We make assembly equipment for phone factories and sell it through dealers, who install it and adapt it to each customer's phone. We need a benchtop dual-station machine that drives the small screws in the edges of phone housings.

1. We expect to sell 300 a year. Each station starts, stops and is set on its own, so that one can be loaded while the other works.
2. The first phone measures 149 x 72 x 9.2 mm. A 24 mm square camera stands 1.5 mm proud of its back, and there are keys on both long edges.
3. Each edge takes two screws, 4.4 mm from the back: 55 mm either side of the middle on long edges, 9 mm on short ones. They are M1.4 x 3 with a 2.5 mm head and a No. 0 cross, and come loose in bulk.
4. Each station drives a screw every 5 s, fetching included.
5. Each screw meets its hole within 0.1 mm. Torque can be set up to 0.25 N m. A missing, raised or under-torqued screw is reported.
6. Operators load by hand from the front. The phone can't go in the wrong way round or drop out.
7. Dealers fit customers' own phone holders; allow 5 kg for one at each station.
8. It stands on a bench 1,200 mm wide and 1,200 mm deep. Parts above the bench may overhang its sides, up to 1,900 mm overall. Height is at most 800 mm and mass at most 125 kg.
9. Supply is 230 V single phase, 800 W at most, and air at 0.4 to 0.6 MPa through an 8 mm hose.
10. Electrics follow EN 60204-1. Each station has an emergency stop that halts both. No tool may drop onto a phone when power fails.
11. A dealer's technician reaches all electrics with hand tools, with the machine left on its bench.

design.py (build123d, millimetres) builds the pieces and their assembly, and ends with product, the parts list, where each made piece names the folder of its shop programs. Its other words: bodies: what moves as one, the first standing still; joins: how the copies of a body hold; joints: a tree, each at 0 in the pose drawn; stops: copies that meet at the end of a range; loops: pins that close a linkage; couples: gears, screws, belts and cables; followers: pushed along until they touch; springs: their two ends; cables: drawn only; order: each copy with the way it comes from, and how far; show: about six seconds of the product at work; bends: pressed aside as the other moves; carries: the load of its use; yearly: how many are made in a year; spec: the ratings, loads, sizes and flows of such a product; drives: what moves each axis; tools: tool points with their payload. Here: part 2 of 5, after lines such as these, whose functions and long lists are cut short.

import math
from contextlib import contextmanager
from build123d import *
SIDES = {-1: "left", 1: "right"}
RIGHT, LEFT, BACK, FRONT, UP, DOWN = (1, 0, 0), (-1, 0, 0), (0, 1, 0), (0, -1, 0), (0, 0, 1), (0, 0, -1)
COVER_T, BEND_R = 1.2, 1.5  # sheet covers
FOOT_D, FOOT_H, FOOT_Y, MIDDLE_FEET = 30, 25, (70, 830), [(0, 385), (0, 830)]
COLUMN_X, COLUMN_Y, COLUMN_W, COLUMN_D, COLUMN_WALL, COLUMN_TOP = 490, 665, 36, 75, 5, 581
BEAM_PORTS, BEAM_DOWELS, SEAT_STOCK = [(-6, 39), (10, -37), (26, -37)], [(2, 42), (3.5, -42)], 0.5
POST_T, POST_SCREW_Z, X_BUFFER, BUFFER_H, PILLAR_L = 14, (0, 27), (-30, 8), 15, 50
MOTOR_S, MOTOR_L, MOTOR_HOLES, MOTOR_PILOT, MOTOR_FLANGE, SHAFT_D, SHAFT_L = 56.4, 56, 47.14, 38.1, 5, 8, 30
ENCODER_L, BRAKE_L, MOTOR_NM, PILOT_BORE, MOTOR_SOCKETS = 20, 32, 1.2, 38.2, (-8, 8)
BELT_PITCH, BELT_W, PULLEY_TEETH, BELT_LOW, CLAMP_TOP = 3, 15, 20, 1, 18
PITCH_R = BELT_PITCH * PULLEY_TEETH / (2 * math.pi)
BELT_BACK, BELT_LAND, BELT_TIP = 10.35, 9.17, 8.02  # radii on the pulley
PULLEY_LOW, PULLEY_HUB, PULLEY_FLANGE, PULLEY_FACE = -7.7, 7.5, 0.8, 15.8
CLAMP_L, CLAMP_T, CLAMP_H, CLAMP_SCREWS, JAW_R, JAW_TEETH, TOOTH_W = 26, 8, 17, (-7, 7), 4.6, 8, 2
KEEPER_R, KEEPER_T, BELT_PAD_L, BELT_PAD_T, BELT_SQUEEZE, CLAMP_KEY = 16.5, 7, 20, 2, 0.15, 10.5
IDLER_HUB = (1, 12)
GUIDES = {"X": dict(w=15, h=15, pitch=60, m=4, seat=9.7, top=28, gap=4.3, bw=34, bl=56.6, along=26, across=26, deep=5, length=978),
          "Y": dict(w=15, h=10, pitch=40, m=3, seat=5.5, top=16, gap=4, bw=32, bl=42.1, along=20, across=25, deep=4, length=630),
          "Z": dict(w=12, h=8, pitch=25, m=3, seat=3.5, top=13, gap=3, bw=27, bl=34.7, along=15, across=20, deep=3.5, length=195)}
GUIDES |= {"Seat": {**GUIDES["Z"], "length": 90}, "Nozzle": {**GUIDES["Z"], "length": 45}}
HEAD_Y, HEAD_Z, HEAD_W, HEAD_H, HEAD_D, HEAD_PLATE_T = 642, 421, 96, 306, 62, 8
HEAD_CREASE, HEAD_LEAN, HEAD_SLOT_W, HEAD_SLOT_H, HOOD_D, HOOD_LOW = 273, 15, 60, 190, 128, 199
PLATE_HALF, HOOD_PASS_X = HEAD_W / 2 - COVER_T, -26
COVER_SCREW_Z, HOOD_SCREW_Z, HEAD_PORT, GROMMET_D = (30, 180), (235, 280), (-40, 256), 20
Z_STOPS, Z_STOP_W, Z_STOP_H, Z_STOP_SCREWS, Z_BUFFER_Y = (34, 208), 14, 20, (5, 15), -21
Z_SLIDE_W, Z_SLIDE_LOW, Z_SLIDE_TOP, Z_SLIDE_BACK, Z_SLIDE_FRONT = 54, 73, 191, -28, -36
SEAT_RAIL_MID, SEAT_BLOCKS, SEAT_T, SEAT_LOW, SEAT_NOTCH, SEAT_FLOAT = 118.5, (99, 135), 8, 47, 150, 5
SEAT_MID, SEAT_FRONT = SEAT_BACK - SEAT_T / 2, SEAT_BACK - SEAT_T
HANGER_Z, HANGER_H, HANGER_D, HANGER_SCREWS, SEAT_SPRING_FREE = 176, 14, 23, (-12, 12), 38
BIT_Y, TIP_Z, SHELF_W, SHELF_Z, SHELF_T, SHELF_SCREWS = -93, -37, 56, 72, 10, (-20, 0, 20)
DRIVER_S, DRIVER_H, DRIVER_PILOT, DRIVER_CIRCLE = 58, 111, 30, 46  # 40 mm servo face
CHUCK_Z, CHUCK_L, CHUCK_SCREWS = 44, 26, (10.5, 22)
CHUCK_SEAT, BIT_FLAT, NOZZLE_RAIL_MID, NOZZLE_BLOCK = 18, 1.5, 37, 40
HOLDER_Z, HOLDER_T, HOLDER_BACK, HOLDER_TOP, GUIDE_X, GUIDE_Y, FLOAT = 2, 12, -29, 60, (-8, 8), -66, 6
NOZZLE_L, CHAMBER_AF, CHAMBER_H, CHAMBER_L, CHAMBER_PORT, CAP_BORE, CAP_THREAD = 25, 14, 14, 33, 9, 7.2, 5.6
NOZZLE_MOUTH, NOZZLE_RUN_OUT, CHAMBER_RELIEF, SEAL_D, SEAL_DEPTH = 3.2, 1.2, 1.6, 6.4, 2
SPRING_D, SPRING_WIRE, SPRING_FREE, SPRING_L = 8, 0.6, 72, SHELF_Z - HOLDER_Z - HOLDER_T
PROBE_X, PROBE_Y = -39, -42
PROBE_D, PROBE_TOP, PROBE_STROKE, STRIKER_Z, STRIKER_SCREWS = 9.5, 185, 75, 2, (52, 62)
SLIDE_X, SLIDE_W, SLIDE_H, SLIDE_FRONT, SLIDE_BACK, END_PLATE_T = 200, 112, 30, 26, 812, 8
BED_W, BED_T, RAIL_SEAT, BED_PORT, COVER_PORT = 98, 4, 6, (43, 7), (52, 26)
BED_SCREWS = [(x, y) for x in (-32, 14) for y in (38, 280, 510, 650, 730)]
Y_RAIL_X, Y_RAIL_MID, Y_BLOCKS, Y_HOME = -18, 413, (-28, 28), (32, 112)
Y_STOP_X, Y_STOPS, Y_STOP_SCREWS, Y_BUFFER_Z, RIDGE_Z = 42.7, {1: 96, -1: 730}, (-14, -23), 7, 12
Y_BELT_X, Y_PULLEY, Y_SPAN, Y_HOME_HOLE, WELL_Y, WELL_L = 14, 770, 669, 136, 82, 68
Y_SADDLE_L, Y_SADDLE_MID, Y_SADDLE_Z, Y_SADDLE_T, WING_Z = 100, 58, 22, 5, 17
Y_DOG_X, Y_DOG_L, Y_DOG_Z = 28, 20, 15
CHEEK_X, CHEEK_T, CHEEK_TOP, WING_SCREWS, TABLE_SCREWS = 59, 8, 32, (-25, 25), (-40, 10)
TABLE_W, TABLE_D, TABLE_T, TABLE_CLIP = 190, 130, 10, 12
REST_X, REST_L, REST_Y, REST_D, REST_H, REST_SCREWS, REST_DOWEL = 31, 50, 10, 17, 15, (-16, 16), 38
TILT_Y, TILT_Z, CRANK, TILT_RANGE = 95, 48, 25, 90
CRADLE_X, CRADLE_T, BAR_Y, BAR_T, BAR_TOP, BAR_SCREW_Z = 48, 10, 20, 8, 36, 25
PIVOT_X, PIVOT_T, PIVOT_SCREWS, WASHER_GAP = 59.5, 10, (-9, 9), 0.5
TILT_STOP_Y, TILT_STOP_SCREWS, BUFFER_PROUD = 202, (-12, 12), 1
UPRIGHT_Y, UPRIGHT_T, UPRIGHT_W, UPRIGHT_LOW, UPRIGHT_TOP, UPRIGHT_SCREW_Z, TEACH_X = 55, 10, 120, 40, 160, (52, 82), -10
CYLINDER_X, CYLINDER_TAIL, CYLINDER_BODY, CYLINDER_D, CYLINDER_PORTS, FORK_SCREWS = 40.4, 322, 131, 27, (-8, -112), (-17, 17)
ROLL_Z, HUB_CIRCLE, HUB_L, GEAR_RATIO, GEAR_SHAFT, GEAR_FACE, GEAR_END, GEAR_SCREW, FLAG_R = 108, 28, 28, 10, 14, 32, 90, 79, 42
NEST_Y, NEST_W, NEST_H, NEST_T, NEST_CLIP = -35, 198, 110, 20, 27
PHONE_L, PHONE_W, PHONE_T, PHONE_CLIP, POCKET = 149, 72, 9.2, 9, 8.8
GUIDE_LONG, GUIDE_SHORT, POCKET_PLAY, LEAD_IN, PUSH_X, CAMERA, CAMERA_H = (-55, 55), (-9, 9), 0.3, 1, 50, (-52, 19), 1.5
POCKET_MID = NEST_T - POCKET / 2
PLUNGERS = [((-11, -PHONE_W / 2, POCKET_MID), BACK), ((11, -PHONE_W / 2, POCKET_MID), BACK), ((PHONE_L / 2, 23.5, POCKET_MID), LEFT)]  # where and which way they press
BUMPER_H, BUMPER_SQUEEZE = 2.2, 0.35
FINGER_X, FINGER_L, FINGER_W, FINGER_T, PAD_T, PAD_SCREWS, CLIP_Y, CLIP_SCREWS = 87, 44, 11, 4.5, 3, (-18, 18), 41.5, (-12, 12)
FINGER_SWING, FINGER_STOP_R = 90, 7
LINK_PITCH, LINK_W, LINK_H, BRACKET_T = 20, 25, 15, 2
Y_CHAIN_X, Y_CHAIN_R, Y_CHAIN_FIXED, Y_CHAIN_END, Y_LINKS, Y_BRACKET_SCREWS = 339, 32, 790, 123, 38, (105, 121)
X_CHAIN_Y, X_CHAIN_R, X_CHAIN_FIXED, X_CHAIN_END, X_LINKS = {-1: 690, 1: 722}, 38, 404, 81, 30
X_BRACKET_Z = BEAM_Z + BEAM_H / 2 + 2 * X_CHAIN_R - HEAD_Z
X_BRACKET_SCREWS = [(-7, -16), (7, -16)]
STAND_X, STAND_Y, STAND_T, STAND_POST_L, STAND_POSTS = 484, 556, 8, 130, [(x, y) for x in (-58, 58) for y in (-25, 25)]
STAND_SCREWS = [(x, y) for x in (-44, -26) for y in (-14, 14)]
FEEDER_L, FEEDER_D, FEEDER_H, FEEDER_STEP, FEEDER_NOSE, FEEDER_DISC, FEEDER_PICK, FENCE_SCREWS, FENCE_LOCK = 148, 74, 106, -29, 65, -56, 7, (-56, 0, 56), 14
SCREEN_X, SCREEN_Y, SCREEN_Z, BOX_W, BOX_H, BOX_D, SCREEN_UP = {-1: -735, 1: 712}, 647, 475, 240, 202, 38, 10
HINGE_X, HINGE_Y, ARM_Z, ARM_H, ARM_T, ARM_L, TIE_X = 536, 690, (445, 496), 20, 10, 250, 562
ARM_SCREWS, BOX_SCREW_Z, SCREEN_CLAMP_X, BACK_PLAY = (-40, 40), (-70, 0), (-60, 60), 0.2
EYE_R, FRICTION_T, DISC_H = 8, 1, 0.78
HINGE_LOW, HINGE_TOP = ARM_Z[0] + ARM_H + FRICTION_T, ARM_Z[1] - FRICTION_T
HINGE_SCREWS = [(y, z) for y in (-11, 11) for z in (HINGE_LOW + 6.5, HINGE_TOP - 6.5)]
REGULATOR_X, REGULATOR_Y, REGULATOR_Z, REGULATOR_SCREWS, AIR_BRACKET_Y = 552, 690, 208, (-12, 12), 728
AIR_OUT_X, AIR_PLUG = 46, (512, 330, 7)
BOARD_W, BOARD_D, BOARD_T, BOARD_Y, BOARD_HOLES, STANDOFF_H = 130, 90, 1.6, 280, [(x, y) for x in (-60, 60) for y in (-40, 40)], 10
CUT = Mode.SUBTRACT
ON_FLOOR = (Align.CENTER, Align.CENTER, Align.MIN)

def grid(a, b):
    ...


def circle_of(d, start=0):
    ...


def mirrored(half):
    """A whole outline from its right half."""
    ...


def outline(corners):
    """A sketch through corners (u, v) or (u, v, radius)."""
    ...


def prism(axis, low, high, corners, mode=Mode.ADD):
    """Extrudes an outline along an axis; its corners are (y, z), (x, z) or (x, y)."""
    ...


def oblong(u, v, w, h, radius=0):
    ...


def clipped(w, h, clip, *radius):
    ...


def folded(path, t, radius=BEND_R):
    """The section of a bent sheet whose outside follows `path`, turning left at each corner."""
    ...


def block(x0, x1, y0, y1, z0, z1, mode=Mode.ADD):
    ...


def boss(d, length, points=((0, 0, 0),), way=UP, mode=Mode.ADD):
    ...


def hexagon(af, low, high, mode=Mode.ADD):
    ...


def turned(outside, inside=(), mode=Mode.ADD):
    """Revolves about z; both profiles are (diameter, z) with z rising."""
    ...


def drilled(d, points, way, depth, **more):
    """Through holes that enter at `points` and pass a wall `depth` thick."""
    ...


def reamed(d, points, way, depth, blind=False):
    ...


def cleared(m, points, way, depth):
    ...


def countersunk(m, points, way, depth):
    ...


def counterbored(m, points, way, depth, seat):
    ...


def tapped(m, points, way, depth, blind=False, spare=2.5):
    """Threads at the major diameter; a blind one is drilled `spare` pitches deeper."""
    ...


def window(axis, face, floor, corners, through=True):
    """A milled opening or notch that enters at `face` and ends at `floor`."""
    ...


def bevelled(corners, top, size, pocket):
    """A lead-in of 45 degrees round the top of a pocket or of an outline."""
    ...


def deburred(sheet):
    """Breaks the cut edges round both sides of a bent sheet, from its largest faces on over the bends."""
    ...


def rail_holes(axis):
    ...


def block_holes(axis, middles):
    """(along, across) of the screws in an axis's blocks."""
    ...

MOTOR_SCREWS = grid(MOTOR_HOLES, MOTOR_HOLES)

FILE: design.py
def make_nozzle_holder():  # a ball rail on its upright guides it; the two posts only carry it and its springs
    top = HOLDER_Z + HOLDER_T
    with BuildPart() as holder:
        prism("X", -14, 14, [(BIT_Y - 13, HOLDER_Z, 1), (HOLDER_BACK, HOLDER_Z, 1), (HOLDER_BACK, HOLDER_TOP), (Z_SLIDE_FRONT, HOLDER_TOP),
                             (Z_SLIDE_FRONT, top - 3.5, 3.4), (Z_SLIDE_FRONT - 12, top - 3.5, 3.4), (Z_SLIDE_FRONT - 16, top), (BIT_Y - 13, top, 1)])
        reamed(10.05, [(0, BIT_Y, top)], DOWN, HOLDER_T)
        cleared(6, [(x, GUIDE_Y, top) for x in GUIDE_X], DOWN, HOLDER_T)
        tapped(3, [(0, HOLDER_BACK, NOZZLE_RAIL_MID + z) for z in rail_holes("Nozzle")], FRONT, HOLDER_BACK - Z_SLIDE_FRONT)
    return holder.part


def make_vacuum_chamber():
    with BuildPart() as chamber:  # the neck is threaded M10 x 1 and holds the bit's O-ring
        turned([(10, CHAMBER_H), (10, CHAMBER_L - 3.7), (8.6, CHAMBER_L - 3), (8.6, CHAMBER_L)],
               [(4.2, CHAMBER_H), (4.2, CHAMBER_L - SEAL_DEPTH), (SEAL_D, CHAMBER_L - SEAL_DEPTH), (SEAL_D, CHAMBER_L)])
        with BuildSketch():
            RegularPolygon(CHAMBER_AF / 2, 6, major_radius=False)
        extrude(amount=CHAMBER_H)
        boss(4.2, CHAMBER_H, mode=CUT)
        tapped(5, [(0, 0, 0)], UP, 6.5)
        boss(5.1, CHAMBER_RELIEF, mode=CUT)  # takes the run-out of the nozzle's thread, so that its shoulder seats
        tapped(5, [(0, CHAMBER_AF / 2, CHAMBER_PORT)], FRONT, CHAMBER_AF)
    return chamber.part


def make_chamber_cap():
    with BuildPart() as cap:  # draws the chamber into the holder and shuts the O-ring in
        turned([(21, 0), (22, 0.5), (22, 4), (14, 5), (14, 8.5), (13, 9)], [(10, 0), (10, CAP_THREAD), (9, CAP_THREAD), (9, CAP_BORE), (4.3, CAP_BORE), (4.3, 9)])
    return cap.part


def make_nozzle():
    with BuildPart() as nozzle:  # its mouth leads the 2.5 head of an M1.4 screw into the bore; M5 above
        turned([(3.8, 0), (6, 4), (6, NOZZLE_L), (5, NOZZLE_L), (5, NOZZLE_L + 4.5), (4, NOZZLE_L + 5)], [(NOZZLE_MOUTH, 0), (2.6, (NOZZLE_MOUTH - 2.6) / 2), (2.6, NOZZLE_L + 5)])
    return nozzle.part


def make_float_spring():
    return ring(SPRING_D, SPRING_D - 2 * SPRING_WIRE, SPRING_L)


def make_seat_spring():
    return ring(SPRING_D, SPRING_D - 2 * SPRING_WIRE, HANGER_Z - SEAT_NOTCH)


def stop_arm(front):
    """Stands on the head plate, and carries a buffer on its top."""
    prism("Z", 0, Z_STOP_H, oblong(0, front / 2, Z_STOP_W, -front, 1))
    tapped(4, [(0, 0, z) for z in Z_STOP_SCREWS], FRONT, 10, blind=True)
    tapped(4, [(0, Z_BUFFER_Y, Z_STOP_H)], DOWN, 8, blind=True)


def make_z_stop():
    with BuildPart() as stop:
        stop_arm(Z_BUFFER_Y - 8)
    return stop.part


def make_probe_bracket():  # it is the lower stop too
    with BuildPart() as bracket:
        stop_arm(PROBE_Y - 11)
        reamed(PROBE_D, [(0, PROBE_Y, Z_STOP_H)], DOWN, Z_STOP_H)
        tapped(4, [(0, PROBE_Y - 11, Z_STOP_H / 2)], BACK, 8)
    return bracket.part


def make_probe_striker():  # comes down with the driver and draws the probe out by its foot, so that it reads how deep the bit stands
    leg = -Z_SLIDE_W / 2
    with BuildPart() as striker:
        prism("Y", SEAT_MID - 5, SEAT_MID + 5, folded([(PROBE_X, STRIKER_Z), (leg, STRIKER_Z), (leg, STRIKER_SCREWS[1] + 5)], BRACKET_T, 2))
        prism("Z", STRIKER_Z, STRIKER_Z + BRACKET_T, oblong(PROBE_X, SEAT_MID + 6, 13, 22, 1))
        prism("Z", STRIKER_Z, STRIKER_Z + BRACKET_T, oblong(PROBE_X, PROBE_Y + 5, 4.6, 14.6, 2.3), CUT)
        cleared(3, [(leg, SEAT_MID, z) for z in STRIKER_SCREWS], LEFT, BRACKET_T)
    return striker.part


def make_head_cover():
    half, edge = HEAD_W / 2, COVER_T + BEND_R
    with BuildPart() as cover:
        prism("Z", 0, HEAD_CREASE - 3, folded([(-half, HEAD_PLATE_T), (-half, -HEAD_D), (half, -HEAD_D), (half, HEAD_PLATE_T)], COVER_T))
        prism("X", edge + 0.5 - half, half - edge - 0.5, folded([(-0.5, HEAD_H), (HEAD_LEAN - HEAD_D, HEAD_H), (-HEAD_D, HEAD_CREASE), (-HEAD_D, HEAD_SLOT_H)], COVER_T))
        for x in (-half, PLATE_HALF):
            prism("X", x, x + COVER_T, [(edge + 1 - HEAD_D, HEAD_CREASE - 3), (edge + 1 - HEAD_D, HEAD_CREASE + 8), (HEAD_LEAN - HEAD_D, HEAD_H, edge), (0, HEAD_H), (0, HEAD_CREASE - 3)])
        block(-half, half, -0.5, HEAD_PLATE_T, HOOD_LOW - 0.5, HEAD_H, CUT)
        prism("Y", -HEAD_D, COVER_T - HEAD_D, oblong(0, 0, HEAD_SLOT_W, 2 * HEAD_SLOT_H, 3), CUT)
        cleared(3, [(half, HEAD_PLATE_T / 2, z) for z in COVER_SCREW_Z], LEFT, HEAD_W)
        drilled(GROMMET_D, [(half, *HEAD_PORT)], LEFT, HEAD_W)
        block(-half, half, HEAD_PORT[0], 0, HEAD_PORT[1] - 3, HEAD_PORT[1] + 3, CUT)  # the cables slip out when the cover comes off
        deburred(cover)
    return cover.part


def make_motor_hood():
    """Open below for cooling; each side has the holes for one chain lane, so that it fits both heads."""
    half, edge = HEAD_W / 2, COVER_T + BEND_R
    with BuildPart() as hood:
        prism("Y", 0, HOOD_D - edge - 1, folded([(half, HOOD_LOW), (half, HEAD_H), (-half, HEAD_H), (-half, HOOD_LOW)], COVER_T))
        prism("X", edge + 0.5 - half, half - edge - 0.5, folded([(HOOD_D, HOOD_LOW), (HOOD_D, HEAD_H), (0, HEAD_H)], COVER_T))
        for s in SIDES:
            lane = X_CHAIN_Y[-s] - HEAD_Y
            block(s * PLATE_HALF, s * half, HOOD_D - edge - 1, HOOD_D, HOOD_LOW, HEAD_H - edge - 1)
            cleared(3, [(s * half, HEAD_PLATE_T / 2, z) for z in HOOD_SCREW_Z], (-s, 0, 0), COVER_T)
            drilled(4.2, [(s * half, lane + y, X_BRACKET_Z + z) for y, z in X_BRACKET_SCREWS], (-s, 0, 0), COVER_T)
    return hood.part


def make_head_chain_bracket():
    reach = X_CHAIN_END - HEAD_W / 2
    with BuildPart() as bracket:
        prism("Y", -13, 13, folded([(reach + LINK_PITCH - 4, 0), (0, 0), (0, -24)], BRACKET_T, 2))
        cleared(3, [(0, y, z) for y, z in X_BRACKET_SCREWS], RIGHT, BRACKET_T)
        cleared(3, [(reach + LINK_PITCH / 2, y, 0) for y in (-4.5, 4.5)], DOWN, BRACKET_T)
    return bracket.part


# ---------------------------------------------------------------- Y slide

Y_RAIL_EDGE = Y_RAIL_X + GUIDES["Y"]["w"] / 2
BED_SECTION = [*mirrored([(38, BED_T, 1), (38, RIDGE_Z, 1), (BED_W / 2, RIDGE_Z, 1), (BED_W / 2, 0)]), (Y_RAIL_X - 8, BED_T), (Y_RAIL_X - 8, RAIL_SEAT + SEAT_STOCK),
               (Y_RAIL_EDGE - SEAT_STOCK, RAIL_SEAT + SEAT_STOCK), (Y_RAIL_EDGE - SEAT_STOCK, RAIL_SEAT + 2), (Y_RAIL_X + 11, RAIL_SEAT + 2), (Y_RAIL_X + 11, BED_T)]
Y_COVER_SECTION = mirrored([(48, SLIDE_H - 2.4, 1), (48, SLIDE_H - 8, 2), (SLIDE_W / 2, SLIDE_H - 8, 1), (SLIDE_W / 2, SLIDE_H, 1.5), (50, SLIDE_H), (49.5, SLIDE_H - 0.5), (49, SLIDE_H)])


def make_y_bed():
    with BuildPart() as bed:
        prism("Y", SLIDE_FRONT, SLIDE_BACK, BED_SECTION)
        window("Z", BED_T, 0, oblong(Y_BELT_X, Y_PULLEY, 28, 28, 14))
        window("Z", BED_T, 0, oblong(Y_BELT_X, WELL_Y, 26, WELL_L, 7))
        window("Z", RAIL_SEAT + 2, RAIL_SEAT, oblong(Y_RAIL_EDGE - 9, (SLIDE_FRONT + SLIDE_BACK) / 2, 18, SLIDE_BACK - SLIDE_FRONT + 20, 7), through=False)  # the rail's seat and shoulder
        tapped(3, [(Y_RAIL_X, Y_RAIL_MID + y, RAIL_SEAT) for y in rail_holes("Y")], DOWN, RAIL_SEAT)
        tapped(4, [(s * Y_STOP_X, y + way * v, RIDGE_Z) for s in SIDES for way, y in Y_STOPS.items() for v in Y_STOP_SCREWS], DOWN, RIDGE_Z)
        tapped(3, [(*Y_HOME, BED_T)], DOWN, BED_T)
        drilled(9, [(Y_HOME[0], Y_HOME_HOLE, BED_T)], DOWN, BED_T)
        countersunk(4, [(x, y, BED_T) for x, y in BED_SCREWS], DOWN, BED_T)
        for y, way in ((SLIDE_FRONT, BACK), (SLIDE_BACK, FRONT)):
            tapped(4, [(s * BED_PORT[0], y, BED_PORT[1]) for s in SIDES], way, 10, blind=True)
    return bed.part


def make_y_stop():  # holds a buffer in line with the saddle's wing
    with BuildPart() as stop:
        prism("X", -4.7, 4.7, [(0, 0), (0, 2 * Y_BUFFER_Z), (-8, 2 * Y_BUFFER_Z), (-8, 5), (-28, 5), (-28, 0)])
        cleared(4, [(0, y, 5) for y in Y_STOP_SCREWS], DOWN, 5)
        tapped(4, [(0, 0, Y_BUFFER_Z)], FRONT, 8)
    return stop.part


def make_y_cover():
    with BuildPart() as cover:
        prism("Y", SLIDE_FRONT, SLIDE_BACK, Y_COVER_SECTION)
        for y, way in ((SLIDE_FRONT, BACK), (SLIDE_BACK, FRONT)):
            tapped(3, [(s * COVER_PORT[0], y, COVER_PORT[1]) for s in SIDES], way, 10, blind=True)
    return cover.part


def make_y_end_plate():
    with BuildPart() as plate:
        prism("Y", -END_PLATE_T, 0, mirrored([(SLIDE_W / 2 + 0.5, 0), (SLIDE_W / 2 + 0.5, SLIDE_H + 0.5, 2)]))
        for m, (x, z) in ((4, BED_PORT), (3, COVER_PORT)):
            countersunk(m, [(s * x, -END_PLATE_T, z) for s in SIDES], BACK, END_PLATE_T)
    return plate.part


Y_SADDLE_TOP = Y_SADDLE_Z + Y_SADDLE_T


def make_y_saddle():  # its wings pass under the cover's edges
    front = -Y_SADDLE_L / 2
    dog = [(Y_DOG_X, front), (46, front), (46, 0), (38, 0), (38, front + Y_DOG_L, 6.5), (Y_DOG_X, front + Y_DOG_L)]
    with BuildPart() as saddle:
        prism("Y", -Y_SADDLE_L / 2, Y_SADDLE_L / 2, mirrored([(38, Y_SADDLE_Z), (38, WING_Z - 4), (CHEEK_X, WING_Z - 4), (CHEEK_X, WING_Z + 4), (46, WING_Z + 4), (46, Y_SADDLE_TOP)]))
        prism("Z", Y_DOG_Z, Y_SADDLE_Z, dog)  # passes close over the home sensor
        block(38, CHEEK_X, -5, 5, WING_Z - 4, BED_T + CLAMP_KEY + 3, CUT)  # for the key of the belt clamp
        countersunk(3, [(Y_RAIL_X + b, a, Y_SADDLE_TOP) for a, b in block_holes("Y", Y_BLOCKS)], DOWN, Y_SADDLE_T)
        countersunk(3, [(Y_BELT_X + r, y, Y_SADDLE_TOP) for y in CLAMP_SCREWS for r in (JAW_R, KEEPER_R)], DOWN, Y_SADDLE_T)
        for s in SIDES:
            tapped(4, [(s * CHEEK_X, y, WING_Z) for y in WING_SCREWS], (-s, 0, 0), 10, blind=True)
    return saddle.part


def make_y_cheek():
    with BuildPart() as cheek:
        block(0, CHEEK_T, -Y_SADDLE_L / 2, Y_SADDLE_L / 2, 6, CHEEK_TOP)
        countersunk(4, [(CHEEK_T, y, WING_Z) for y in WING_SCREWS], LEFT, CHEEK_T)
        tapped(4, [(CHEEK_T / 2, s * y, CHEEK_TOP) for y in TABLE_SCREWS for s in SIDES], DOWN, 12, blind=True)
    return cheek.part


TABLE_HOLES = [(s * (CHEEK_X + CHEEK_T / 2), Y_SADDLE_MID + y, 0) for s in SIDES for y in TABLE_SCREWS]
PIVOT_HOLES = [(s * (PIVOT_X + PIVOT_T / 2), TILT_Y + y, -TABLE_T) for s in SIDES for y in PIVOT_SCREWS]
TILT_STOP_HOLES = [(x, TILT_STOP_Y, -TABLE_T) for x in TILT_STOP_SCREWS]


def make_table():
    with BuildPart() as table:
        prism("Z", -TABLE_T, 0, mirrored([(TABLE_W / 2 - TABLE_CLIP, 0, 2), (TABLE_W / 2, TABLE_CLIP, 2), (TABLE_W / 2, TABLE_D, 2)]))
        prism("Z", -TABLE_T, 0, [(-20, TABLE_D), (CYLINDER_X + 16, TABLE_D), (CYLINDER_X + 16, CYLINDER_TAIL + 24, 3), (CYLINDER_X - 16, CYLINDER_TAIL + 24, 3),
                                 (-20, TILT_STOP_Y + 10, 3)])  # carries the cylinder and the tilt stop
        countersunk(4, TABLE_HOLES, DOWN, TABLE_T)
        countersunk(4, PIVOT_HOLES + TILT_STOP_HOLES, UP, TABLE_T)
        reamed(5.98, [(s * REST_DOWEL, REST_Y - 3, 0) for s in SIDES], DOWN, TABLE_T)
        tapped(4, [(s * REST_X + x, REST_Y + REST_D / 2, 0) for s in SIDES for x in REST_SCREWS] + [(0, BAR_Y + 2, 0)], DOWN, TABLE_T)
        tapped(4, [(s * (TABLE_W / 2 - 7), y, 0) for s in SIDES for y in Y_BRACKET_SCREWS] + [(CYLINDER_X, CYLINDER_TAIL + y, 0) for y in FORK_SCREWS], DOWN, TABLE_T)
    return table.part


Y_BRACKET_Z = 2 * Y_CHAIN_R - CHEEK_TOP - TABLE_T
Y_BRACKET_Y = sum(Y_BRACKET_SCREWS) / 2


def make_table_chain_bracket():
    reach = Y_CHAIN_X - SLIDE_X
    with BuildPart() as bracket:
        prism("Y", -14, 14, folded([(TABLE_W / 2 - 14, 0), (TABLE_W / 2 + 8, 0), (TABLE_W / 2 + 8, Y_BRACKET_Z / 2)], BRACKET_T, 2))
        prism("Y", -14, 14, folded([(reach + 13, Y_BRACKET_Z), (TABLE_W / 2 + 8 - BRACKET_T, Y_BRACKET_Z), (TABLE_W / 2 + 8 - BRACKET_T, Y_BRACKET_Z / 2)], BRACKET_T, 2))
        cleared(4, [(TABLE_W / 2 - 7, y - Y_BRACKET_Y, 0) for y in Y_BRACKET_SCREWS], UP, BRACKET_T)
        cleared(3, [(reach + x, 0, Y_BRACKET_Z) for x in (-4.5, 4.5)], DOWN, BRACKET_T)
    return bracket.part


# ---------------------------------------------------------------- fixture

def make_rest_block():
    with BuildPart() as rest:  # the cradle's hard stop
        prism("Z", 0, REST_H, oblong(0, 0, REST_L, REST_D, 2))
        counterbored(4, [(x, 0, REST_H) for x in REST_SCREWS], DOWN, REST_H, 7)
    return rest.part


TILT_STOP_H = TILT_Z + TILT_Y - UPRIGHT_Y - UPRIGHT_T
TILT_BUFFER_Z = TILT_STOP_H + BUFFER_PROUD - BUFFER_H


def make_tilt_stop():  # the upright lies on it for loading; the buffer in its notch stands proud
    with BuildPart() as stop:
        prism("Y", -6, 6, mirrored([(18, 0), (18, TILT_STOP_H, 1), (9, TILT_STOP_H), (9, TILT_BUFFER_Z, 3.5)]))
        tapped(4, [(x, 0, 0) for x in TILT_STOP_SCREWS], UP, 12, blind=True)
        tapped(4, [(0, 0, TILT_BUFFER_Z)], DOWN, 8, blind=True)
    return stop.part


def make_pivot_bracket():
    with BuildPart() as bracket:
        prism("X", 0, PIVOT_T, mirrored([(15, 0), (15, TILT_Z + 12, 10)]))
        reamed(8, [(PIVOT_T, 0, TILT_Z)], LEFT, PIVOT_T)
        tapped(4, [(PIVOT_T / 2, y, 0) for y in PIVOT_SCREWS], UP, 12, blind=True)
        tapped(4, [(PIVOT_T / 2, 0, TILT_Z + 12)], DOWN, 9)
    return bracket.part


def make_tilt_shaft():
    half = PIVOT_X + PIVOT_T
    with BuildPart() as shaft:
        turned([(7, -half), (7.97, 0.5 - half), (7.97, half - 0.5), (7, half)])
    return shaft.part


def make_cradle_cheek():  # its heel is the cylinder's crank
    face, toe, heel = UPRIGHT_Y + UPRIGHT_T, BAR_Y + BAR_T, TILT_Y + CRANK + 8
    with BuildPart() as cheek:
        prism("X", 0, CRADLE_T, [(toe, REST_H), (heel, REST_H, 8), (heel, 36, 8), (85, 92, 4), (face, 92), (face, BAR_TOP, 3.5), (toe, BAR_TOP)])
        reamed(10, [(CRADLE_T, TILT_Y, TILT_Z)], LEFT, CRADLE_T)
        tapped(6, [(CRADLE_T, TILT_Y + CRANK, TILT_Z - CRANK)], LEFT, CRADLE_T)
        tapped(5, [(CRADLE_T / 2, toe, BAR_SCREW_Z)] + [(CRADLE_T / 2, face, z) for z in UPRIGHT_SCREW_Z], BACK, 12, blind=True)
    return cheek.part


def make_cradle_bar():
    with BuildPart() as bar:
        prism("Y", 0, BAR_T, oblong(0, (REST_H + BAR_TOP) / 2, 2 * (CRADLE_X + CRADLE_T), BAR_TOP - REST_H, 1))
        cleared(5, [(s * (CRADLE_X + CRADLE_T / 2), 0, BAR_SCREW_Z) for s in SIDES], BACK, BAR_T)
    return bar.part


def make_upright():
    half = UPRIGHT_W / 2
    with BuildPart() as upright:
        prism("Y", 0, UPRIGHT_T, mirrored([(half, UPRIGHT_LOW), (half, UPRIGHT_TOP + 5, 1), (half - 16, UPRIGHT_TOP + 5), (half - 16, UPRIGHT_TOP, 3.5)]))
        boss(MOTOR_PILOT, 2, [(0, 0, ROLL_Z)], FRONT)  # NEMA 23 pilots: the gearbox sits in front, the motor behind
        boss(PILOT_BORE, 2, [(0, UPRIGHT_T, ROLL_Z)], FRONT, CUT)
        boss(24, UPRIGHT_T, [(0, -2, ROLL_Z)], BACK, CUT)
        cleared(4, [(x, 0, ROLL_Z + z) for x, z in MOTOR_SCREWS], BACK, UPRIGHT_T)
        drilled(8.2, [(0, 0, ROLL_Z - FLAG_R)], BACK, UPRIGHT_T)
        tapped(3, [(TEACH_X, UPRIGHT_T / 2, UPRIGHT_TOP)], DOWN, 8, blind=True)
        cleared(5, [(s * (CRADLE_X + CRADLE_T / 2), 0, z) for s in SIDES for z in UPRIGHT_SCREW_Z], BACK, UPRIGHT_T)
    return upright.part


KEY_W, KEY_TOP, KEYWAY_TOP = 5, 9, 9.3  # DIN 6885 on a 14 mm shaft


def make_roll_hub():  # keyed to the gearbox's shaft; two set screws take up the key's play; z = 0 is the nest's back
    with BuildPart() as hub:
        turned([(39, 0), (40, 0.5), (40, HUB_L - 0.5), (39, HUB_L)], [(GEAR_SHAFT, 0), (GEAR_SHAFT, HUB_L - 0.4), (GEAR_SHAFT + 0.8, HUB_L)])
        block(0, KEYWAY_TOP, -KEY_W / 2, KEY_W / 2, 0, HUB_L, CUT)
        tapped(4, [(x, y, 0) for x, y in circle_of(HUB_CIRCLE, 45)], UP, 11, blind=True)
        tapped(5, [(20, 0, HUB_L / 2)], LEFT, 11)
        tapped(5, [(0, 20, HUB_L / 2)], FRONT, 14)
    return hub.part


def make_nest():
    """Three plungers press the phone against the pocket's upper and left walls, which are its datum."""
    floor = NEST_T - POCKET
    pocket = [(x + POCKET_PLAY / 2, y - POCKET_PLAY / 2, r) for x, y, r in clipped(PHONE_L + POCKET_PLAY, PHONE_W + POCKET_PLAY, PHONE_CLIP - POCKET_PLAY, 4)]
    with BuildPart() as nest:
        prism("Z", 0, NEST_T, clipped(NEST_W, NEST_H, NEST_CLIP, 5))
        prism("Z", floor, NEST_T, pocket, CUT)
        bevelled(pocket, NEST_T, LEAD_IN, pocket=True)
        prism("Z", floor, NEST_T, oblong(0, 0, PHONE_L + 3, 32, 3.5), CUT)  # reliefs at the end screws
        prism("Z", floor - CAMERA_H - 0.5, floor, oblong(*CAMERA, 26, 26, 4), CUT)  # for the camera: turned round, the phone stands proud
        for s in SIDES:
            prism("Z", floor, NEST_T, oblong(s * 40, 0, 44, PHONE_W + 5, 3.5), CUT)  # reliefs for the phone's keys
            prism("Z", 0, floor, oblong(s * PUSH_X, 0, 40, 48, 10), CUT)  # two fingers push the phone out from behind
        reamed(GEAR_SHAFT, [(0, 0, floor)], DOWN, floor)
        countersunk(4, [(x, y, floor) for x, y in circle_of(HUB_CIRCLE, 45)], DOWN, floor)
        tapped(4, [(s * FINGER_X, 0, NEST_T) for s in SIDES], DOWN, 9, blind=True)
        tapped(3, [(s * FINGER_X, y, NEST_T) for s in SIDES for y in PAD_SCREWS] + [(x, CLIP_Y, NEST_T) for x in CLIP_SCREWS], DOWN, 8, blind=True)
        tapped(4, [(0, -FLAG_R, 0)], UP, 8, blind=True)
        for s in SIDES:  # the nozzle's ways to the edge screws
            drilled(6.6, [(x, s * NEST_H / 2, POCKET_MID) for x in GUIDE_LONG], (0, -s, 0), (NEST_H - PHONE_W) / 2)
            drilled(6.6, [(s * NEST_W / 2, y, POCKET_MID) for y in GUIDE_SHORT], (-s, 0, 0), (NEST_W - PHONE_L) / 2)
        for at, way in PLUNGERS:
            wall = (NEST_W - PHONE_L if way[0] else NEST_H - PHONE_W) / 2
            tapped(5, [tuple(Vector(at) - Vector(way) * wall)], way, wall)
    return nest.part


def make_finger_pad():
    """The ends of its curved slot stop the finger's pin, shut and open. Alike on both sides, so that the fingers swing in from opposite long edges."""
    with BuildPart() as pad:
        prism("Z", 0, PAD_T, oblong(0.5, 0, 21, 50, 2))
        with BuildSketch():
            SlotArc(Edge.make_circle(FINGER_STOP_R, start_angle=1, end_angle=FINGER_SWING - 1), 3.3, rotation=-FINGER_SWING)
        extrude(amount=PAD_T, dir=UP, mode=CUT)
        reamed(6.05, [(0, 0, PAD_T)], DOWN, PAD_T)
        reamed(2, [(-6, y, PAD_T) for y in (-9, 9)], DOWN, PAD_T)
        countersunk(3, [(0, y, PAD_T) for y in PAD_SCREWS], DOWN, PAD_T)
    return pad.part


FINGER_NOSE = PHONE_T - POCKET - PAD_T + BUMPER_H - BUMPER_SQUEEZE


def make_finger():
    with BuildPart() as finger:
        prism("Z", 0, FINGER_T, [(-6, -FINGER_W / 2, 5), (FINGER_L, -FINGER_W / 2, 2), (FINGER_L, FINGER_W / 2, 2), (-6, FINGER_W / 2, 5)])
        prism("Z", FINGER_NOSE, 0, oblong(FINGER_L - 5, 0, 10, FINGER_W, 2))
        reamed(6.05, [(0, 0, 0)], UP, FINGER_T)
        reamed(2.98, [(FINGER_STOP_R, 0, 0)], UP, FINGER_T)
    return finger.part


def make_edge_clip():
    corners = oblong(0, 0, 34, 9, 2.5)
    with BuildPart() as clip:  # its slope leads the phone into the pocket
        prism("Z", 0, PAD_T, corners)
        bevelled(corners, PAD_T, 1.5, pocket=False)
        cleared(3, [(x, 0, PAD_T) for x in CLIP_SCREWS], DOWN, PAD_T)
    return clip.part


def make_cylinder_fork():  # takes the ISO 6432 rear eye
    eye = TILT_Z - CRANK
    with BuildPart() as fork:
        block(-16, 16, -24, 24, 0, 5)
        for s in SIDES:
            block(s * 8.1, s * 16, -9, 9, 5, eye + 8)
        reamed(7.98, [(16, 0, eye)], LEFT, 32)
        countersunk(4, [(0, y, 5) for y in FORK_SCREWS], DOWN, 5)
    return fork.part

# ---------------------------------------------------------------- feeder stands, screens, air

def make_stand_foot():
    with BuildPart() as foot:
        prism("Z", 0, STAND_T, oblong(10, 0, 152, 84, 2))
        for x, y in STAND_SCREWS:  # 1.5 each way, to set the pick-up point under the nozzle's path
            prism("Z", 0, STAND_T, oblong(x, y, 5.5, 8, 2.75), CUT)
            prism("Z", STAND_T - 3, STAND_T, oblong(x, y, 10.5, 13, 5.25), CUT)
        cleared(5, [(-x, y, STAND_T) for x, y in STAND_SCREWS], DOWN, STAND_T)
        countersunk(5, [(x, y, 0) for x, y in STAND_POSTS], UP, STAND_T)
    return foot.part


def make_stand_post():
    with BuildPart() as post:
        turned([(9.4, 0), (10, 0.3), (10, STAND_POST_L - 0.3), (9.4, STAND_POST_L)])
        tapped(5, [(0, 0, 0)], UP, 10, blind=True)
        tapped(5, [(0, 0, STAND_POST_L)], DOWN, 10, blind=True)
    return post.part


def make_stand_top():
    with BuildPart() as top:
        prism("Z", -STAND_T, 0, oblong(0, 0, FEEDER_L, FEEDER_D, 2))
        countersunk(5, [(x, y, 0) for x, y in STAND_POSTS], DOWN, STAND_T)
        for s in SIDES:
            tapped(3, [(x, s * FEEDER_D / 2, -STAND_T / 2) for x in FENCE_SCREWS], (0, -s, 0), 5, blind=True)
    return top.part


def make_feeder_fence():
    with BuildPart() as fence:
        prism("Y", -BRACKET_T, 0, mirrored([(66, -STAND_T, 1), (66, 20, 5)]))
        cleared(3, [(x, 0, -STAND_T / 2) for x in FENCE_SCREWS], FRONT, BRACKET_T)
        cleared(4, [(0, 0, FENCE_LOCK)], FRONT, BRACKET_T)
    return fence.part


def make_screen_hinge():
    """Stands between the two arms. A bolt and disc springs clamp them on it with 660 N, over two friction washers: 2.3 N m."""
    back = COLUMN_X + COLUMN_W - HINGE_X
    with BuildPart() as hinge:
        block(back, EYE_R, -17, 17, HINGE_LOW, HINGE_TOP)
        reamed(6.1, [(0, 0, HINGE_TOP)], DOWN, HINGE_TOP - HINGE_LOW)
        counterbored(4, [(EYE_R, y, z) for y, z in HINGE_SCREWS], LEFT, EYE_R - back, 7)
    return hinge.part


def make_screen_arm():
    with BuildPart() as arm:  # two pairs of holes set the screen nearer or further out
        prism("Z", 0, ARM_H, [(u, v, *r) for v, u, *r in mirrored([(EYE_R, -EYE_R, EYE_R - 0.1), (EYE_R, 4, EYE_R), (ARM_T / 2, 11, EYE_R), (ARM_T / 2, ARM_L)])])
        reamed(6.1, [(0, 0, ARM_H)], DOWN, ARM_H)
        cleared(4, [(abs(middle) - HINGE_X + x, ARM_T / 2, ARM_H / 2) for middle in SCREEN_X.values() for x in ARM_SCREWS], FRONT, ARM_T)
    return arm.part


def make_screen_box():
    """A tray with its face on y = 0."""
    w, h, edge = BOX_W / 2, BOX_H / 2, COVER_T + BEND_R + 0.5
    with BuildPart() as box:
        prism("Z", edge - h, h - edge, folded([(-w, BOX_D), (-w, 0), (w, 0), (w, BOX_D)], COVER_T))
        prism("X", edge - w, w - edge, folded([(BOX_D, h), (0, h), (0, -h), (BOX_D, -h)], COVER_T))
        for s in SIDES:  # the flanges meet at the corners
            block(s * w, s * (w - COVER_T), edge, BOX_D, COVER_T + 0.3 - h, h - COVER_T - 0.3)
            block(COVER_T + 0.3 - w, w - COVER_T - 0.3, edge, BOX_D, s * h, s * (h - COVER_T))
        prism("Y", 0, COVER_T, oblong(0, SCREEN_UP, 192, 138, 1), CUT)  # cut-out of a 7-inch panel
        cleared(3, [(w, BOX_D - 10, z) for z in BOX_SCREW_Z], LEFT, BOX_W)
        deburred(box)
    return box.part


ARM_NUTS = [(x, BOX_D - COVER_T, z + ARM_H / 2 - SCREEN_Z) for x in ARM_SCREWS for z in ARM_Z]


def make_screen_back():
    w, h = BOX_W / 2 - COVER_T - BACK_PLAY, BOX_H / 2 - COVER_T - 0.5  # room for both coats
    with BuildPart() as back:
        prism("Z", -h, h, folded([(w, BOX_D - 17), (w, BOX_D), (-w, BOX_D), (-w, BOX_D - 17)], COVER_T))
        drilled(4.2, [(w, BOX_D - 10, z) for z in BOX_SCREW_Z], LEFT, 2 * w)
        drilled(5.4, ARM_NUTS, BACK, COVER_T)
        drilled(GROMMET_D, [(0, BOX_D, -80)], FRONT, COVER_T)
        deburred(back)
    return back.part


def make_regulator_bracket():
    wall = COLUMN_X + COLUMN_W - REGULATOR_X
    with BuildPart() as bracket:
        prism("Z", -25, 25, folded([(wall, 48), (wall, 20), (58, 20)], BRACKET_T, 2))
        cleared(4, [(wall, AIR_BRACKET_Y - REGULATOR_Y, z) for z in REGULATOR_SCREWS], RIGHT, BRACKET_T)
        cleared(4, [(30, 20, z) for z in REGULATOR_SCREWS], BACK, BRACKET_T)
        drilled(15, [(AIR_OUT_X, 20, 0)], BACK, BRACKET_T)  # for the outlet
    return bracket.part


def make_interface_board():
    with BuildPart() as board:
        Box(BOARD_W, BOARD_D, BOARD_T, align=ON_FLOOR)
        drilled(3.2, [(x, y, 0) for x, y in BOARD_HOLES], UP, BOARD_T)
    return board.part


# ---------------------------------------------------------------- bought parts

HEADS = {"Cap": {3: (5.5, 3), 4: (7, 4), 5: (8.5, 5), 6: (10, 6), 8: (13, 8)}, "Button": {3: (5.7, 1.65), 4: (7.6, 2.2), 5: (9.5, 2.75)}}
NUTS = {3: (5.5, 2.4), 4: (7, 3.2), 8: (13, 6.8)}
STANDARDS = {"Cap": "ISO4762", "Button": "ISO7380", "Countersunk": "ISO10642", "Set": "ISO4026", "Hex": "ISO4017"}


def make_screw(kind, m, length):
    shank = [(0.77 * m, -length), (m, 0.12 * m - length)]
    d, h = HEADS.get(kind, {}).get(m, (m, 0))
    head = {"Cap": [(m, 0), (d, 0), (d, 0.9 * h), (0.91 * d, h)], "Button": [(m, 0), (d, 0), (d, 0.15 * h), (0.91 * d, 0.4 * h), (0.66 * d, 0.75 * h), (0.41 * d, h)],
            "Countersunk": [(m, -0.62 * m), (2.24 * m, 0)], "Set": [(m, 0)]}[kind]
    with BuildPart() as screw:
        turned(shank + head)
        hexagon(m * {"Cap": 0.8, "Set": 0.5}.get(kind, 0.62), h - 0.45 * m, h, CUT)
    return screw.part


def make_jack_screw():
    with BuildPart() as screw:
        turned([(3.1, -12), (4, -11.5), (4, 0)])
        hexagon(7, 0, 2.8)
    return screw.part


def make_thumb_screw():
    with BuildPart() as screw:
        turned([(3, -6), (3, 0), (18, 0), (18, 8), (13, 12)])
        with PolarLocations(9.5, 12):
            Cylinder(1.2, 12, align=ON_FLOOR, mode=CUT)
    return screw.part


def make_bumper():
    with BuildPart() as bumper:
        turned([(2.5, -BUMPER_H), (7.9, -0.5), (7.9, 0)])
    return bumper.part


def make_glide_strip():
    with BuildPart() as strip:
        Box(10, 90, 0.5, align=ON_FLOOR)
    return strip.part


def make_nut(m, af, h):
    with BuildPart() as nut:
        hexagon(af, 0, h)
        boss(m, h, mode=CUT)
    return nut.part


def make_lock_nut():
    with BuildPart() as nut:
        hexagon(10, 0, 5.2)
        turned([(9.4, 5.2), (8, 7)])
        boss(6, 7, mode=CUT)
    return nut.part


def make_dowel(d, length):
    with BuildPart() as dowel:
        turned([(0.8 * d, 0), (d, 0.1 * d), (d, length - 0.1 * d), (0.8 * d, length)])
    return dowel.part


def make_stud(m, length):
    with BuildPart() as stud:
        turned([(m, 0), (m, length - 0.5), (m - 1, length)])
    return stud.part


def make_pillar():
    with BuildPart() as pillar:
        hexagon(8, 0, PILLAR_L)
        boss(4, 6, way=DOWN)
        boss(4, 8, [(0, 0, PILLAR_L)], DOWN, CUT)
    return pillar.part


def make_disc_spring():
    with BuildPart() as disc:  # drawn as fitted; 1 high when free
        turned([(12.5, 0), (12.5, 0.7)], [(6.2, DISC_H - 0.7), (6.2, DISC_H)])
    return disc.part


def make_ball_plunger():
    face = -POCKET_PLAY - 0.05
    with BuildPart() as plunger:
        turned([(4.2, face - 14), (5, face - 13.6), (5, face - 0.4), (4.2, face)])
        boss(3.05, 4, [(0, 0, face)], DOWN, CUT)
        hexagon(2.5, face - 14, face - 12, CUT)
    return plunger.part


def make_plunger_ball():
    with BuildPart() as ball:
        with Locations((0, 0, -1.5)):
            Sphere(1.5)
    return ball.part


def ring(outer, bore, h):
    with BuildPart() as washer:
        turned([(outer, 0), (outer, h)], [(bore, 0), (bore, h)])
    return washer.part


def collar(flange, flange_h, shank, shank_h, bore):
    with BuildPart() as sleeve:
        turned([(shank, -shank_h), (shank, 0), (flange, 0), (flange, flange_h)], [(bore, -shank_h), (bore, flange_h)])
    return sleeve.part


def make_shoulder_screw(d, length, m, thread):
    head = d / 2 + 1.5
    with BuildPart() as screw:
        turned([(m - 1, -length - thread), (m, 0.5 - length - thread), (m, -length), (d - 0.02, -length), (d - 0.02, 0), (d + 4, 0), (d + 4, head - 0.5), (d + 3, head)])
        hexagon(d / 2, head - 2.5, head, CUT)
    return screw.part


def make_buffer(d, h, m, stud):
    with BuildPart() as buffer:
        turned([(m, -stud), (m, 0), (d, 0), (d, h - 1), (d - 2, h)])
    return buffer.part


def make_middle_foot():
    with BuildPart() as foot:
        turned([(FOOT_D, 0), (FOOT_D, FOOT_H - 1), (FOOT_D - 2, FOOT_H)])
        boss(6, 13, mode=CUT)
    return foot.part


def make_o_ring():
    with BuildPart() as seal:
        Torus(2.75, 0.75)
    return seal.part


def make_grommet():
    with BuildPart() as grommet:
        turned([(22, -COVER_T - 1.5), (24, -COVER_T), (GROMMET_D, -COVER_T), (GROMMET_D, 0), (24, 0), (22, 1.5)], [(17, -COVER_T - 1.5), (17, 1.5)])
    return grommet.part


def make_cable_gland():
    with BuildPart() as gland:
        turned([(12, -7), (12, 6), (15, 6), (15, 15), (10, 19)])
        hexagon(15, 0, 4)
        boss(5, 26, [(0, 0, -7)], mode=CUT)
    return gland.part


def make_cable_tie():
    with BuildPart() as tie:  # round a screen's arm and the cable behind it
        prism("X", -1.8, 1.8, oblong(3, ARM_H / 2, ARM_T + 8, ARM_H + 2, 1))
        block(-2.5, 2.5, 5, 10, ARM_H, ARM_H + 4.5)
        prism("X", -2.5, 2.5, oblong(3, ARM_H / 2, ARM_T + 6, ARM_H), CUT)
    return tie.part


def rail_section(axis, play=0):
    w, h = GUIDES[axis]["w"] / 2 + play, GUIDES[axis]["h"]
    return mirrored([(w, -play), (w, h * 0.45), (w - 1.2, h * 0.58), (w - 1.2, h * 0.68), (w, h * 0.8), (w, h + play)])


def make_rail(axis):
    size = GUIDES[axis]
    with BuildPart() as rail:
        prism("X", -size["length"] / 2, size["length"] / 2, rail_section(axis))
        counterbored(size["m"], [(x, 0, size["h"]) for x in rail_holes(axis)], DOWN, size["h"], size["h"] - size["seat"])
    return rail.part


def make_rail_block(axis):
    size = GUIDES[axis]
    with BuildPart() as runner:
        prism("Z", size["gap"], size["top"], oblong(0, 0, 0.64 * size["bl"], size["bw"]))
        prism("Z", size["gap"], size["top"] - 0.6, oblong(0, 0, size["bl"], size["bw"] - 1))  # end caps and wipers
        prism("X", -size["bl"], size["bl"], rail_section(axis, 0.1), CUT)
        boss(size["m"], size["deep"], [(a, b, size["top"]) for a, b in block_holes(axis, [0])], DOWN, CUT)
    return runner.part


def motor_length(top, length):
    """A length of motor behind its flange, with room in the corners for the screws."""
    prism("Z", top - length, top, oblong(0, 0, MOTOR_S, MOTOR_S))
    for x, y in grid(MOTOR_S + 1, MOTOR_S + 1):
        prism("Z", top - length, top, oblong(x, y, 20, 20, 4.8), CUT)


def make_motor():
    with BuildPart() as motor:
        prism("Z", -MOTOR_FLANGE, 0, oblong(0, 0, MOTOR_S, MOTOR_S, 4))
        motor_length(-MOTOR_FLANGE, MOTOR_L - MOTOR_FLANGE)
        boss(MOTOR_PILOT, 1.6)
        turned([(8.2, -MOTOR_L), (8.2, -45), (38.6, -45), (38.6, -9), (8.2, -9), (8.2, 1.6)], mode=CUT)
        boss(4.6, MOTOR_FLANGE, [(x, y, 0) for x, y in MOTOR_SCREWS], DOWN, CUT)
    return motor.part


def make_rotor(tail):
    with BuildPart() as rotor:
        turned([(SHAFT_D, -tail), (SHAFT_D, -44.9), (38, -44.9), (38, -9.1), (SHAFT_D, -9.1), (SHAFT_D, SHAFT_L - 0.5), (SHAFT_D - 1, SHAFT_L)])
        block(-4, 4, 3.5, 5, 6, SHAFT_L, CUT)
    return rotor.part


def make_encoder():
    with BuildPart() as encoder:
        motor_length(0, ENCODER_L)
        boss(8.2, 14, way=DOWN, mode=CUT)
        boss(8, 4, [(MOTOR_S / 2, y, -ENCODER_L / 2) for y in MOTOR_SOCKETS], LEFT, CUT)  # keyed sockets for power and encoder
    return encoder.part


def make_brake():
    with BuildPart() as brake:
        boss(52, BRAKE_L, way=DOWN)
        motor_length(0, 5)
        boss(8.2, BRAKE_L, way=DOWN, mode=CUT)
    return brake.part


def toothed_rim(start, flange):
    low = start + PULLEY_FLANGE
    high = low + PULLEY_FACE
    turned([(flange, start), (flange, low), (2 * BELT_LAND, low), (2 * BELT_LAND, high), (flange, high), (flange, high + PULLEY_FLANGE)])
    with Locations((0, 0, low)), PolarLocations(BELT_LAND - 0.15, PULLEY_TEETH, 180 / PULLEY_TEETH):
        Cylinder(1.1, PULLEY_FACE, align=ON_FLOOR, mode=CUT)


def make_pulley():
    with BuildPart() as pulley:
        boss(16, PULLEY_HUB)
        toothed_rim(PULLEY_HUB, 24)
        boss(SHAFT_D, SHAFT_L, mode=CUT)
        for way in (RIGHT, BACK):
            boss(4, 9, [(0, 0, PULLEY_HUB / 2)], way, CUT)
    return pulley.part


def make_idler():
    low, high = IDLER_HUB
    with BuildPart() as idler:
        toothed_rim(PULLEY_LOW + PULLEY_HUB, 22)
        turned([(11, -1), (11, low), (8.1, low), (8.1, high), (11, high), (11, CLAMP_TOP)], mode=CUT)
    return idler.part


def make_belt(span):
    """Round the pulley at the origin and the idler at x = span."""
    half = span + math.pi * PITCH_R

    def point(s, r):
        t = max(s % half - span, 0) / PITCH_R
        x, y = min(s % half, span) + r * math.sin(t), r * math.cos(t)
        return (x, y, BELT_LOW) if s < half else (span - x, -y, BELT_LOW)

    tooth = [(-1, BELT_LAND), (-0.4, BELT_TIP), (0.4, BELT_TIP), (1, BELT_LAND)]
    inside = [point((k + 0.5) * BELT_PITCH + u, r) for k in range(round(2 * half / BELT_PITCH)) for u, r in tooth]
    back = Pos(0, 0, BELT_LOW) * outline(oblong(span / 2, 0, span + 2 * BELT_BACK, 2 * BELT_BACK, BELT_BACK)).wire()
    with BuildPart() as belt:
        extrude(Face(back, [Wire.make_polygon(inside)]), amount=BELT_W, dir=UP, clean=False)
    return belt.part


def make_chain_link(screwed=0):
    """Pins at x = 0 and one pitch on; it bends toward +z. An end link has one bar only, with two screw holes."""
    half, r = LINK_W / 2, LINK_H / 2
    with BuildPart() as link:
        for s in SIDES:
            block(8, 12, s * 9, s * half, -r, r)
            block(0, 8, s * (half - 1.6), s * half, -r, r)
            boss(LINK_H, 1.6, [(0, s * half, 0)], (0, -s, 0))
            prism("Y", *sorted((s * 9, s * 10.6)), [(12, -r), (27.87, -r), (27.87, 3.1, 7.8), (23.8, r), (12, r)])  # its flats stop the next link, straight and at 45 degrees
            if screwed > 0:  # the moving end is a locking bracket, which holds the free run level
                prism("Y", *sorted((s * 9, s * (half - 1.6))), [(8, 3.05), (8, r), (3.88, r)])
            boss(6, 2.9, [(LINK_PITCH, s * 9.5, 0)], (0, s, 0))
            boss(6.2, half, way=(0, s, 0), mode=CUT)
        for s in [screwed] if screwed else SIDES:
            reach = 4 if s > 0 else 9
            block(10 - reach, 10 + reach, -8.7, 8.7, s * (r - 1.5), s * r)
            block(8, 12, -9, 9, s * (r - 1.5), s * r)
        if screwed:
            cleared(3, [(LINK_PITCH / 2, y, r) for y in (-4.5, 4.5)], DOWN, LINK_H)
    return link.part


def make_home_sensor():
    with BuildPart() as sensor:
        prism("Z", 0, 7, oblong(0, 0, 24, 8, 1))
        counterbored(3, [(0, 0, 7)], DOWN, 7, 4.5)
        boss(3, 0.5, [(8, 0, 7)], DOWN, CUT)
    return sensor.part


def make_driver():
    with BuildPart() as case:
        prism("Z", 10, DRIVER_H - 5, oblong(0, 0, DRIVER_S, DRIVER_S, 3))
        boss(30.6, 70, [(0, 0, 10)], mode=CUT)
    return case.part


def make_driver_caps():
    with BuildPart() as caps:
        for low, high in ((0, 10), (DRIVER_H - 5, DRIVER_H)):
            prism("Z", low, high, oblong(0, 0, DRIVER_S, DRIVER_S, 3))
        boss(DRIVER_PILOT, 2.5, way=DOWN)
        boss(8.2, 13, [(0, 0, 10)], DOWN, CUT)
        boss(4, 8, [(x, y, 0) for x, y in circle_of(DRIVER_CIRCLE, 45)], UP, CUT)
    return caps.part


def make_driver_rotor():
    end = CHUCK_Z + CHUCK_SEAT - SHELF_Z - SHELF_T
    with BuildPart() as rotor:
        turned([(7, end), (SHAFT_D, end + 0.5), (SHAFT_D, 10.1), (30, 10.1), (30, 79.9)])
        block(-4, 4, 3.5, 5, end, -8, CUT)
    return rotor.part


def make_driver_socket():
    with BuildPart() as socket:
        turned([(19, 0), (19, 2), (16, 2), (16, 4), (19, 4), (19, 13)])
        with Locations((0, 0, 4)), PolarLocations(10, 10):
            Cylinder(1.3, 9, align=ON_FLOOR, mode=CUT)
    return socket.part


def make_driver_plug():
    with BuildPart() as plug:
        turned([(14, 13), (14, 18), (16, 19), (16, 40), (12, 42), (9, 68)])
    return plug.part


def make_bit():
    step, top = NOZZLE_L + 5 + FLOAT, CHUCK_Z + CHUCK_SEAT - TIP_Z
    with BuildPart() as bit:
        turned([(0.5, 1), (1.7, 3), (1.7, step), (3.98, step), (3.98, top)])
        with Locations((0, 0, 1)), PolarLocations(1.15, 4, 45):  # No. 0 cross
            Box(1.2, 1.2, 3, rotation=(0, 0, 45), align=ON_FLOOR, mode=CUT)
        block(-2, 2, BIT_FLAT, 2, top - 12, top, CUT)
    return bit.part


def make_elbow():
    with BuildPart() as elbow:
        turned([(5, -4), (5, 0), (7, 0), (7, 6), (9, 7), (9, 16), (7, 17.5)])
        hexagon(8, 0, 4)
        boss(8.6, 14, [(0, 0, 12)], BACK)
        boss(10, 1.5, [(0, 14, 12)], BACK)
        boss(2, 17, [(0, 0, -4)], UP, CUT)
        boss(4, 17, [(0, -1.5, 12)], BACK, CUT)
    return elbow.part


def make_throttle():
    with BuildPart() as elbow:
        turned([(9.73, -5), (9.73, 0), (11, 0), (11, 5), (13, 6), (13, 18), (9, 19), (9, 22), (5, 22), (5, 25), (9, 25), (9, 29)])
        hexagon(12, 0, 4)
        boss(8.6, 17, [(0, 0, 12)], BACK)
        boss(3, 18, [(0, 0, -5)], UP, CUT)
        boss(4, 19, [(0, -1.5, 12)], BACK, CUT)
    return elbow.part


def make_y_piece():
    with BuildPart() as fork:
        prism("Y", -5.5, 5.5, mirrored([(11, -13, 2), (11, 2, 5), (5.5, 7, 2), (5.5, 16, 2)]))
        for x, z, way in ((0, 16, UP), (-5.5, -13, DOWN), (5.5, -13, DOWN)):
            boss(7, 1.5, [(x, 0, z)], way)
            boss(10, 1.5, [(x, 0, z + 1.5 * way[2])], way)
            boss(4, 20, [(x, 0, 0)], way, CUT)
        boss(3, 11, [(-5.5, 0, 0)], RIGHT, CUT)
    return fork.part


def make_probe():
    with BuildPart() as probe:
        turned([(PROBE_D - 0.03, 49), (PROBE_D - 0.03, PROBE_TOP - 10), (5, PROBE_TOP - 8), (5, PROBE_TOP)])
        boss(3.6, PROBE_STROKE + 35, [(0, 0, 49)], mode=CUT)
    return probe.part


def make_probe_plunger():
    with BuildPart() as plunger:
        turned([(9, 0), (10, 0.5), (10, 3), (3.5, 3), (3.5, PROBE_STROKE + 84)])
    return plunger.part


def make_cylinder():
    with BuildPart() as cylinder:  # ISO 6432, 20 x 60: the cradle meets its stops 5 short of each end
        turned([(CYLINDER_D, -120), (CYLINDER_D, -104), (21.3, -104), (21.3, -16), (CYLINDER_D, -16), (CYLINDER_D, 0), (22, 0), (22, 20)])
        prism("X", -8, 8, [(-10, -120), (-10, -CYLINDER_BODY - 10, 9.9), (10, -CYLINDER_BODY - 10, 9.9), (10, -120)])
        boss(8.05, 16, [(-8, 0, -CYLINDER_BODY)], RIGHT, CUT)
        turned([(8, -115), (8, -90), (20, -90), (20, -16), (11, -16), (11, -5), (8.1, -5), (8.1, 20)], mode=CUT)
        for d, depth in ((9.73, 6), (3, 12)):  # G1/8
            boss(d, depth, [(0, CYLINDER_D / 2, z) for z in CYLINDER_PORTS], FRONT, CUT)
    return cylinder.part


def make_piston_rod():
    with BuildPart() as rod:
        turned([(19.9, -85), (19.9, -71), (8, -71), (8, 48.5), (7, 49)])
    return rod.part


def make_reed_switches():
    with BuildPart() as switches:
        for z in (-81, -31):
            turned([(23, z), (23, z + 6)], [(21.3, z), (21.3, z + 6)])
            block(10.7, 16, -3, 3, z - 8, z + 12)
    return switches.part


def make_rod_end():
    with BuildPart() as eye:
        boss(22, 9, [(-4.5, 0, 0)], RIGHT)
        boss(11, 12, [(-6, 0, 0)], RIGHT)
        boss(8.8, 16, way=BACK)
        boss(13, 20, [(0, 16, 0)], BACK)
        boss(8.02, 12, [(-6, 0, 0)], RIGHT, CUT)
        boss(8, 16, [(0, 36, 0)], FRONT, CUT)
    return eye.part


def make_gearbox():
    with BuildPart() as case:  # z = 0 is the nest's back
        turned([(40, GEAR_FACE - 3), (40, GEAR_FACE), (59, GEAR_FACE), (59, GEAR_END - 20)])
        prism("Z", GEAR_END - 20, GEAR_END, oblong(0, 0, 60, 60, 4))
        turned([(17.1, GEAR_FACE - 3), (17.1, 48), (50.2, 48), (50.2, 66.1), (22.1, 66.1), (22.1, GEAR_END - 3), (PILOT_BORE, GEAR_END - 3), (PILOT_BORE, GEAR_END)], mode=CUT)
        boss(4, 12, [(x, y, GEAR_END) for x, y in MOTOR_SCREWS], DOWN, CUT)
        boss(7, 30, [(0, 0, GEAR_SCREW)], BACK, CUT)
    return case.part


def make_gearbox_output():
    d = GEAR_SHAFT - 0.03
    with BuildPart() as shaft:
        turned([(d - 1, -3), (d, -2.5), (d, HUB_L), (17, HUB_L), (17, 48.1), (50, 48.1), (50, 66)])
        prism("X", 0, KEY_TOP, oblong(0, HUB_L / 2, KEY_W - 0.04, 25, 2.4))
    return shaft.part


def make_gearbox_input():
    with BuildPart() as hub:
        turned([(22, 66.1), (22, GEAR_END - 4)], [(SHAFT_D, 66.1), (SHAFT_D, GEAR_END - 4)])
        boss(4, 11, [(0, 0, GEAR_SCREW)], BACK, CUT)
    return hub.part


def make_roll_sensor():
    with BuildPart() as sensor:
        turned([(7, 0), (8, 0.5), (8, 56), (5, 57), (5, 60)])
    return sensor.part


def make_phone():
    with BuildPart() as phone:
        prism("Z", 0, PHONE_T, clipped(PHONE_L, PHONE_W, PHONE_CLIP, 4))
        fillet([edge for face in phone.faces().filter_by(Axis.Z) for edge in face.edges()], 1.5)
        for s in SIDES:  # keys
            prism("Z", 2, PHONE_T - 2, oblong(s * 34.5, 0, 31, PHONE_W + 3.6, 3))
        prism("Z", -CAMERA_H, 0, oblong(*CAMERA, 24, 24, 4))
    return phone.part
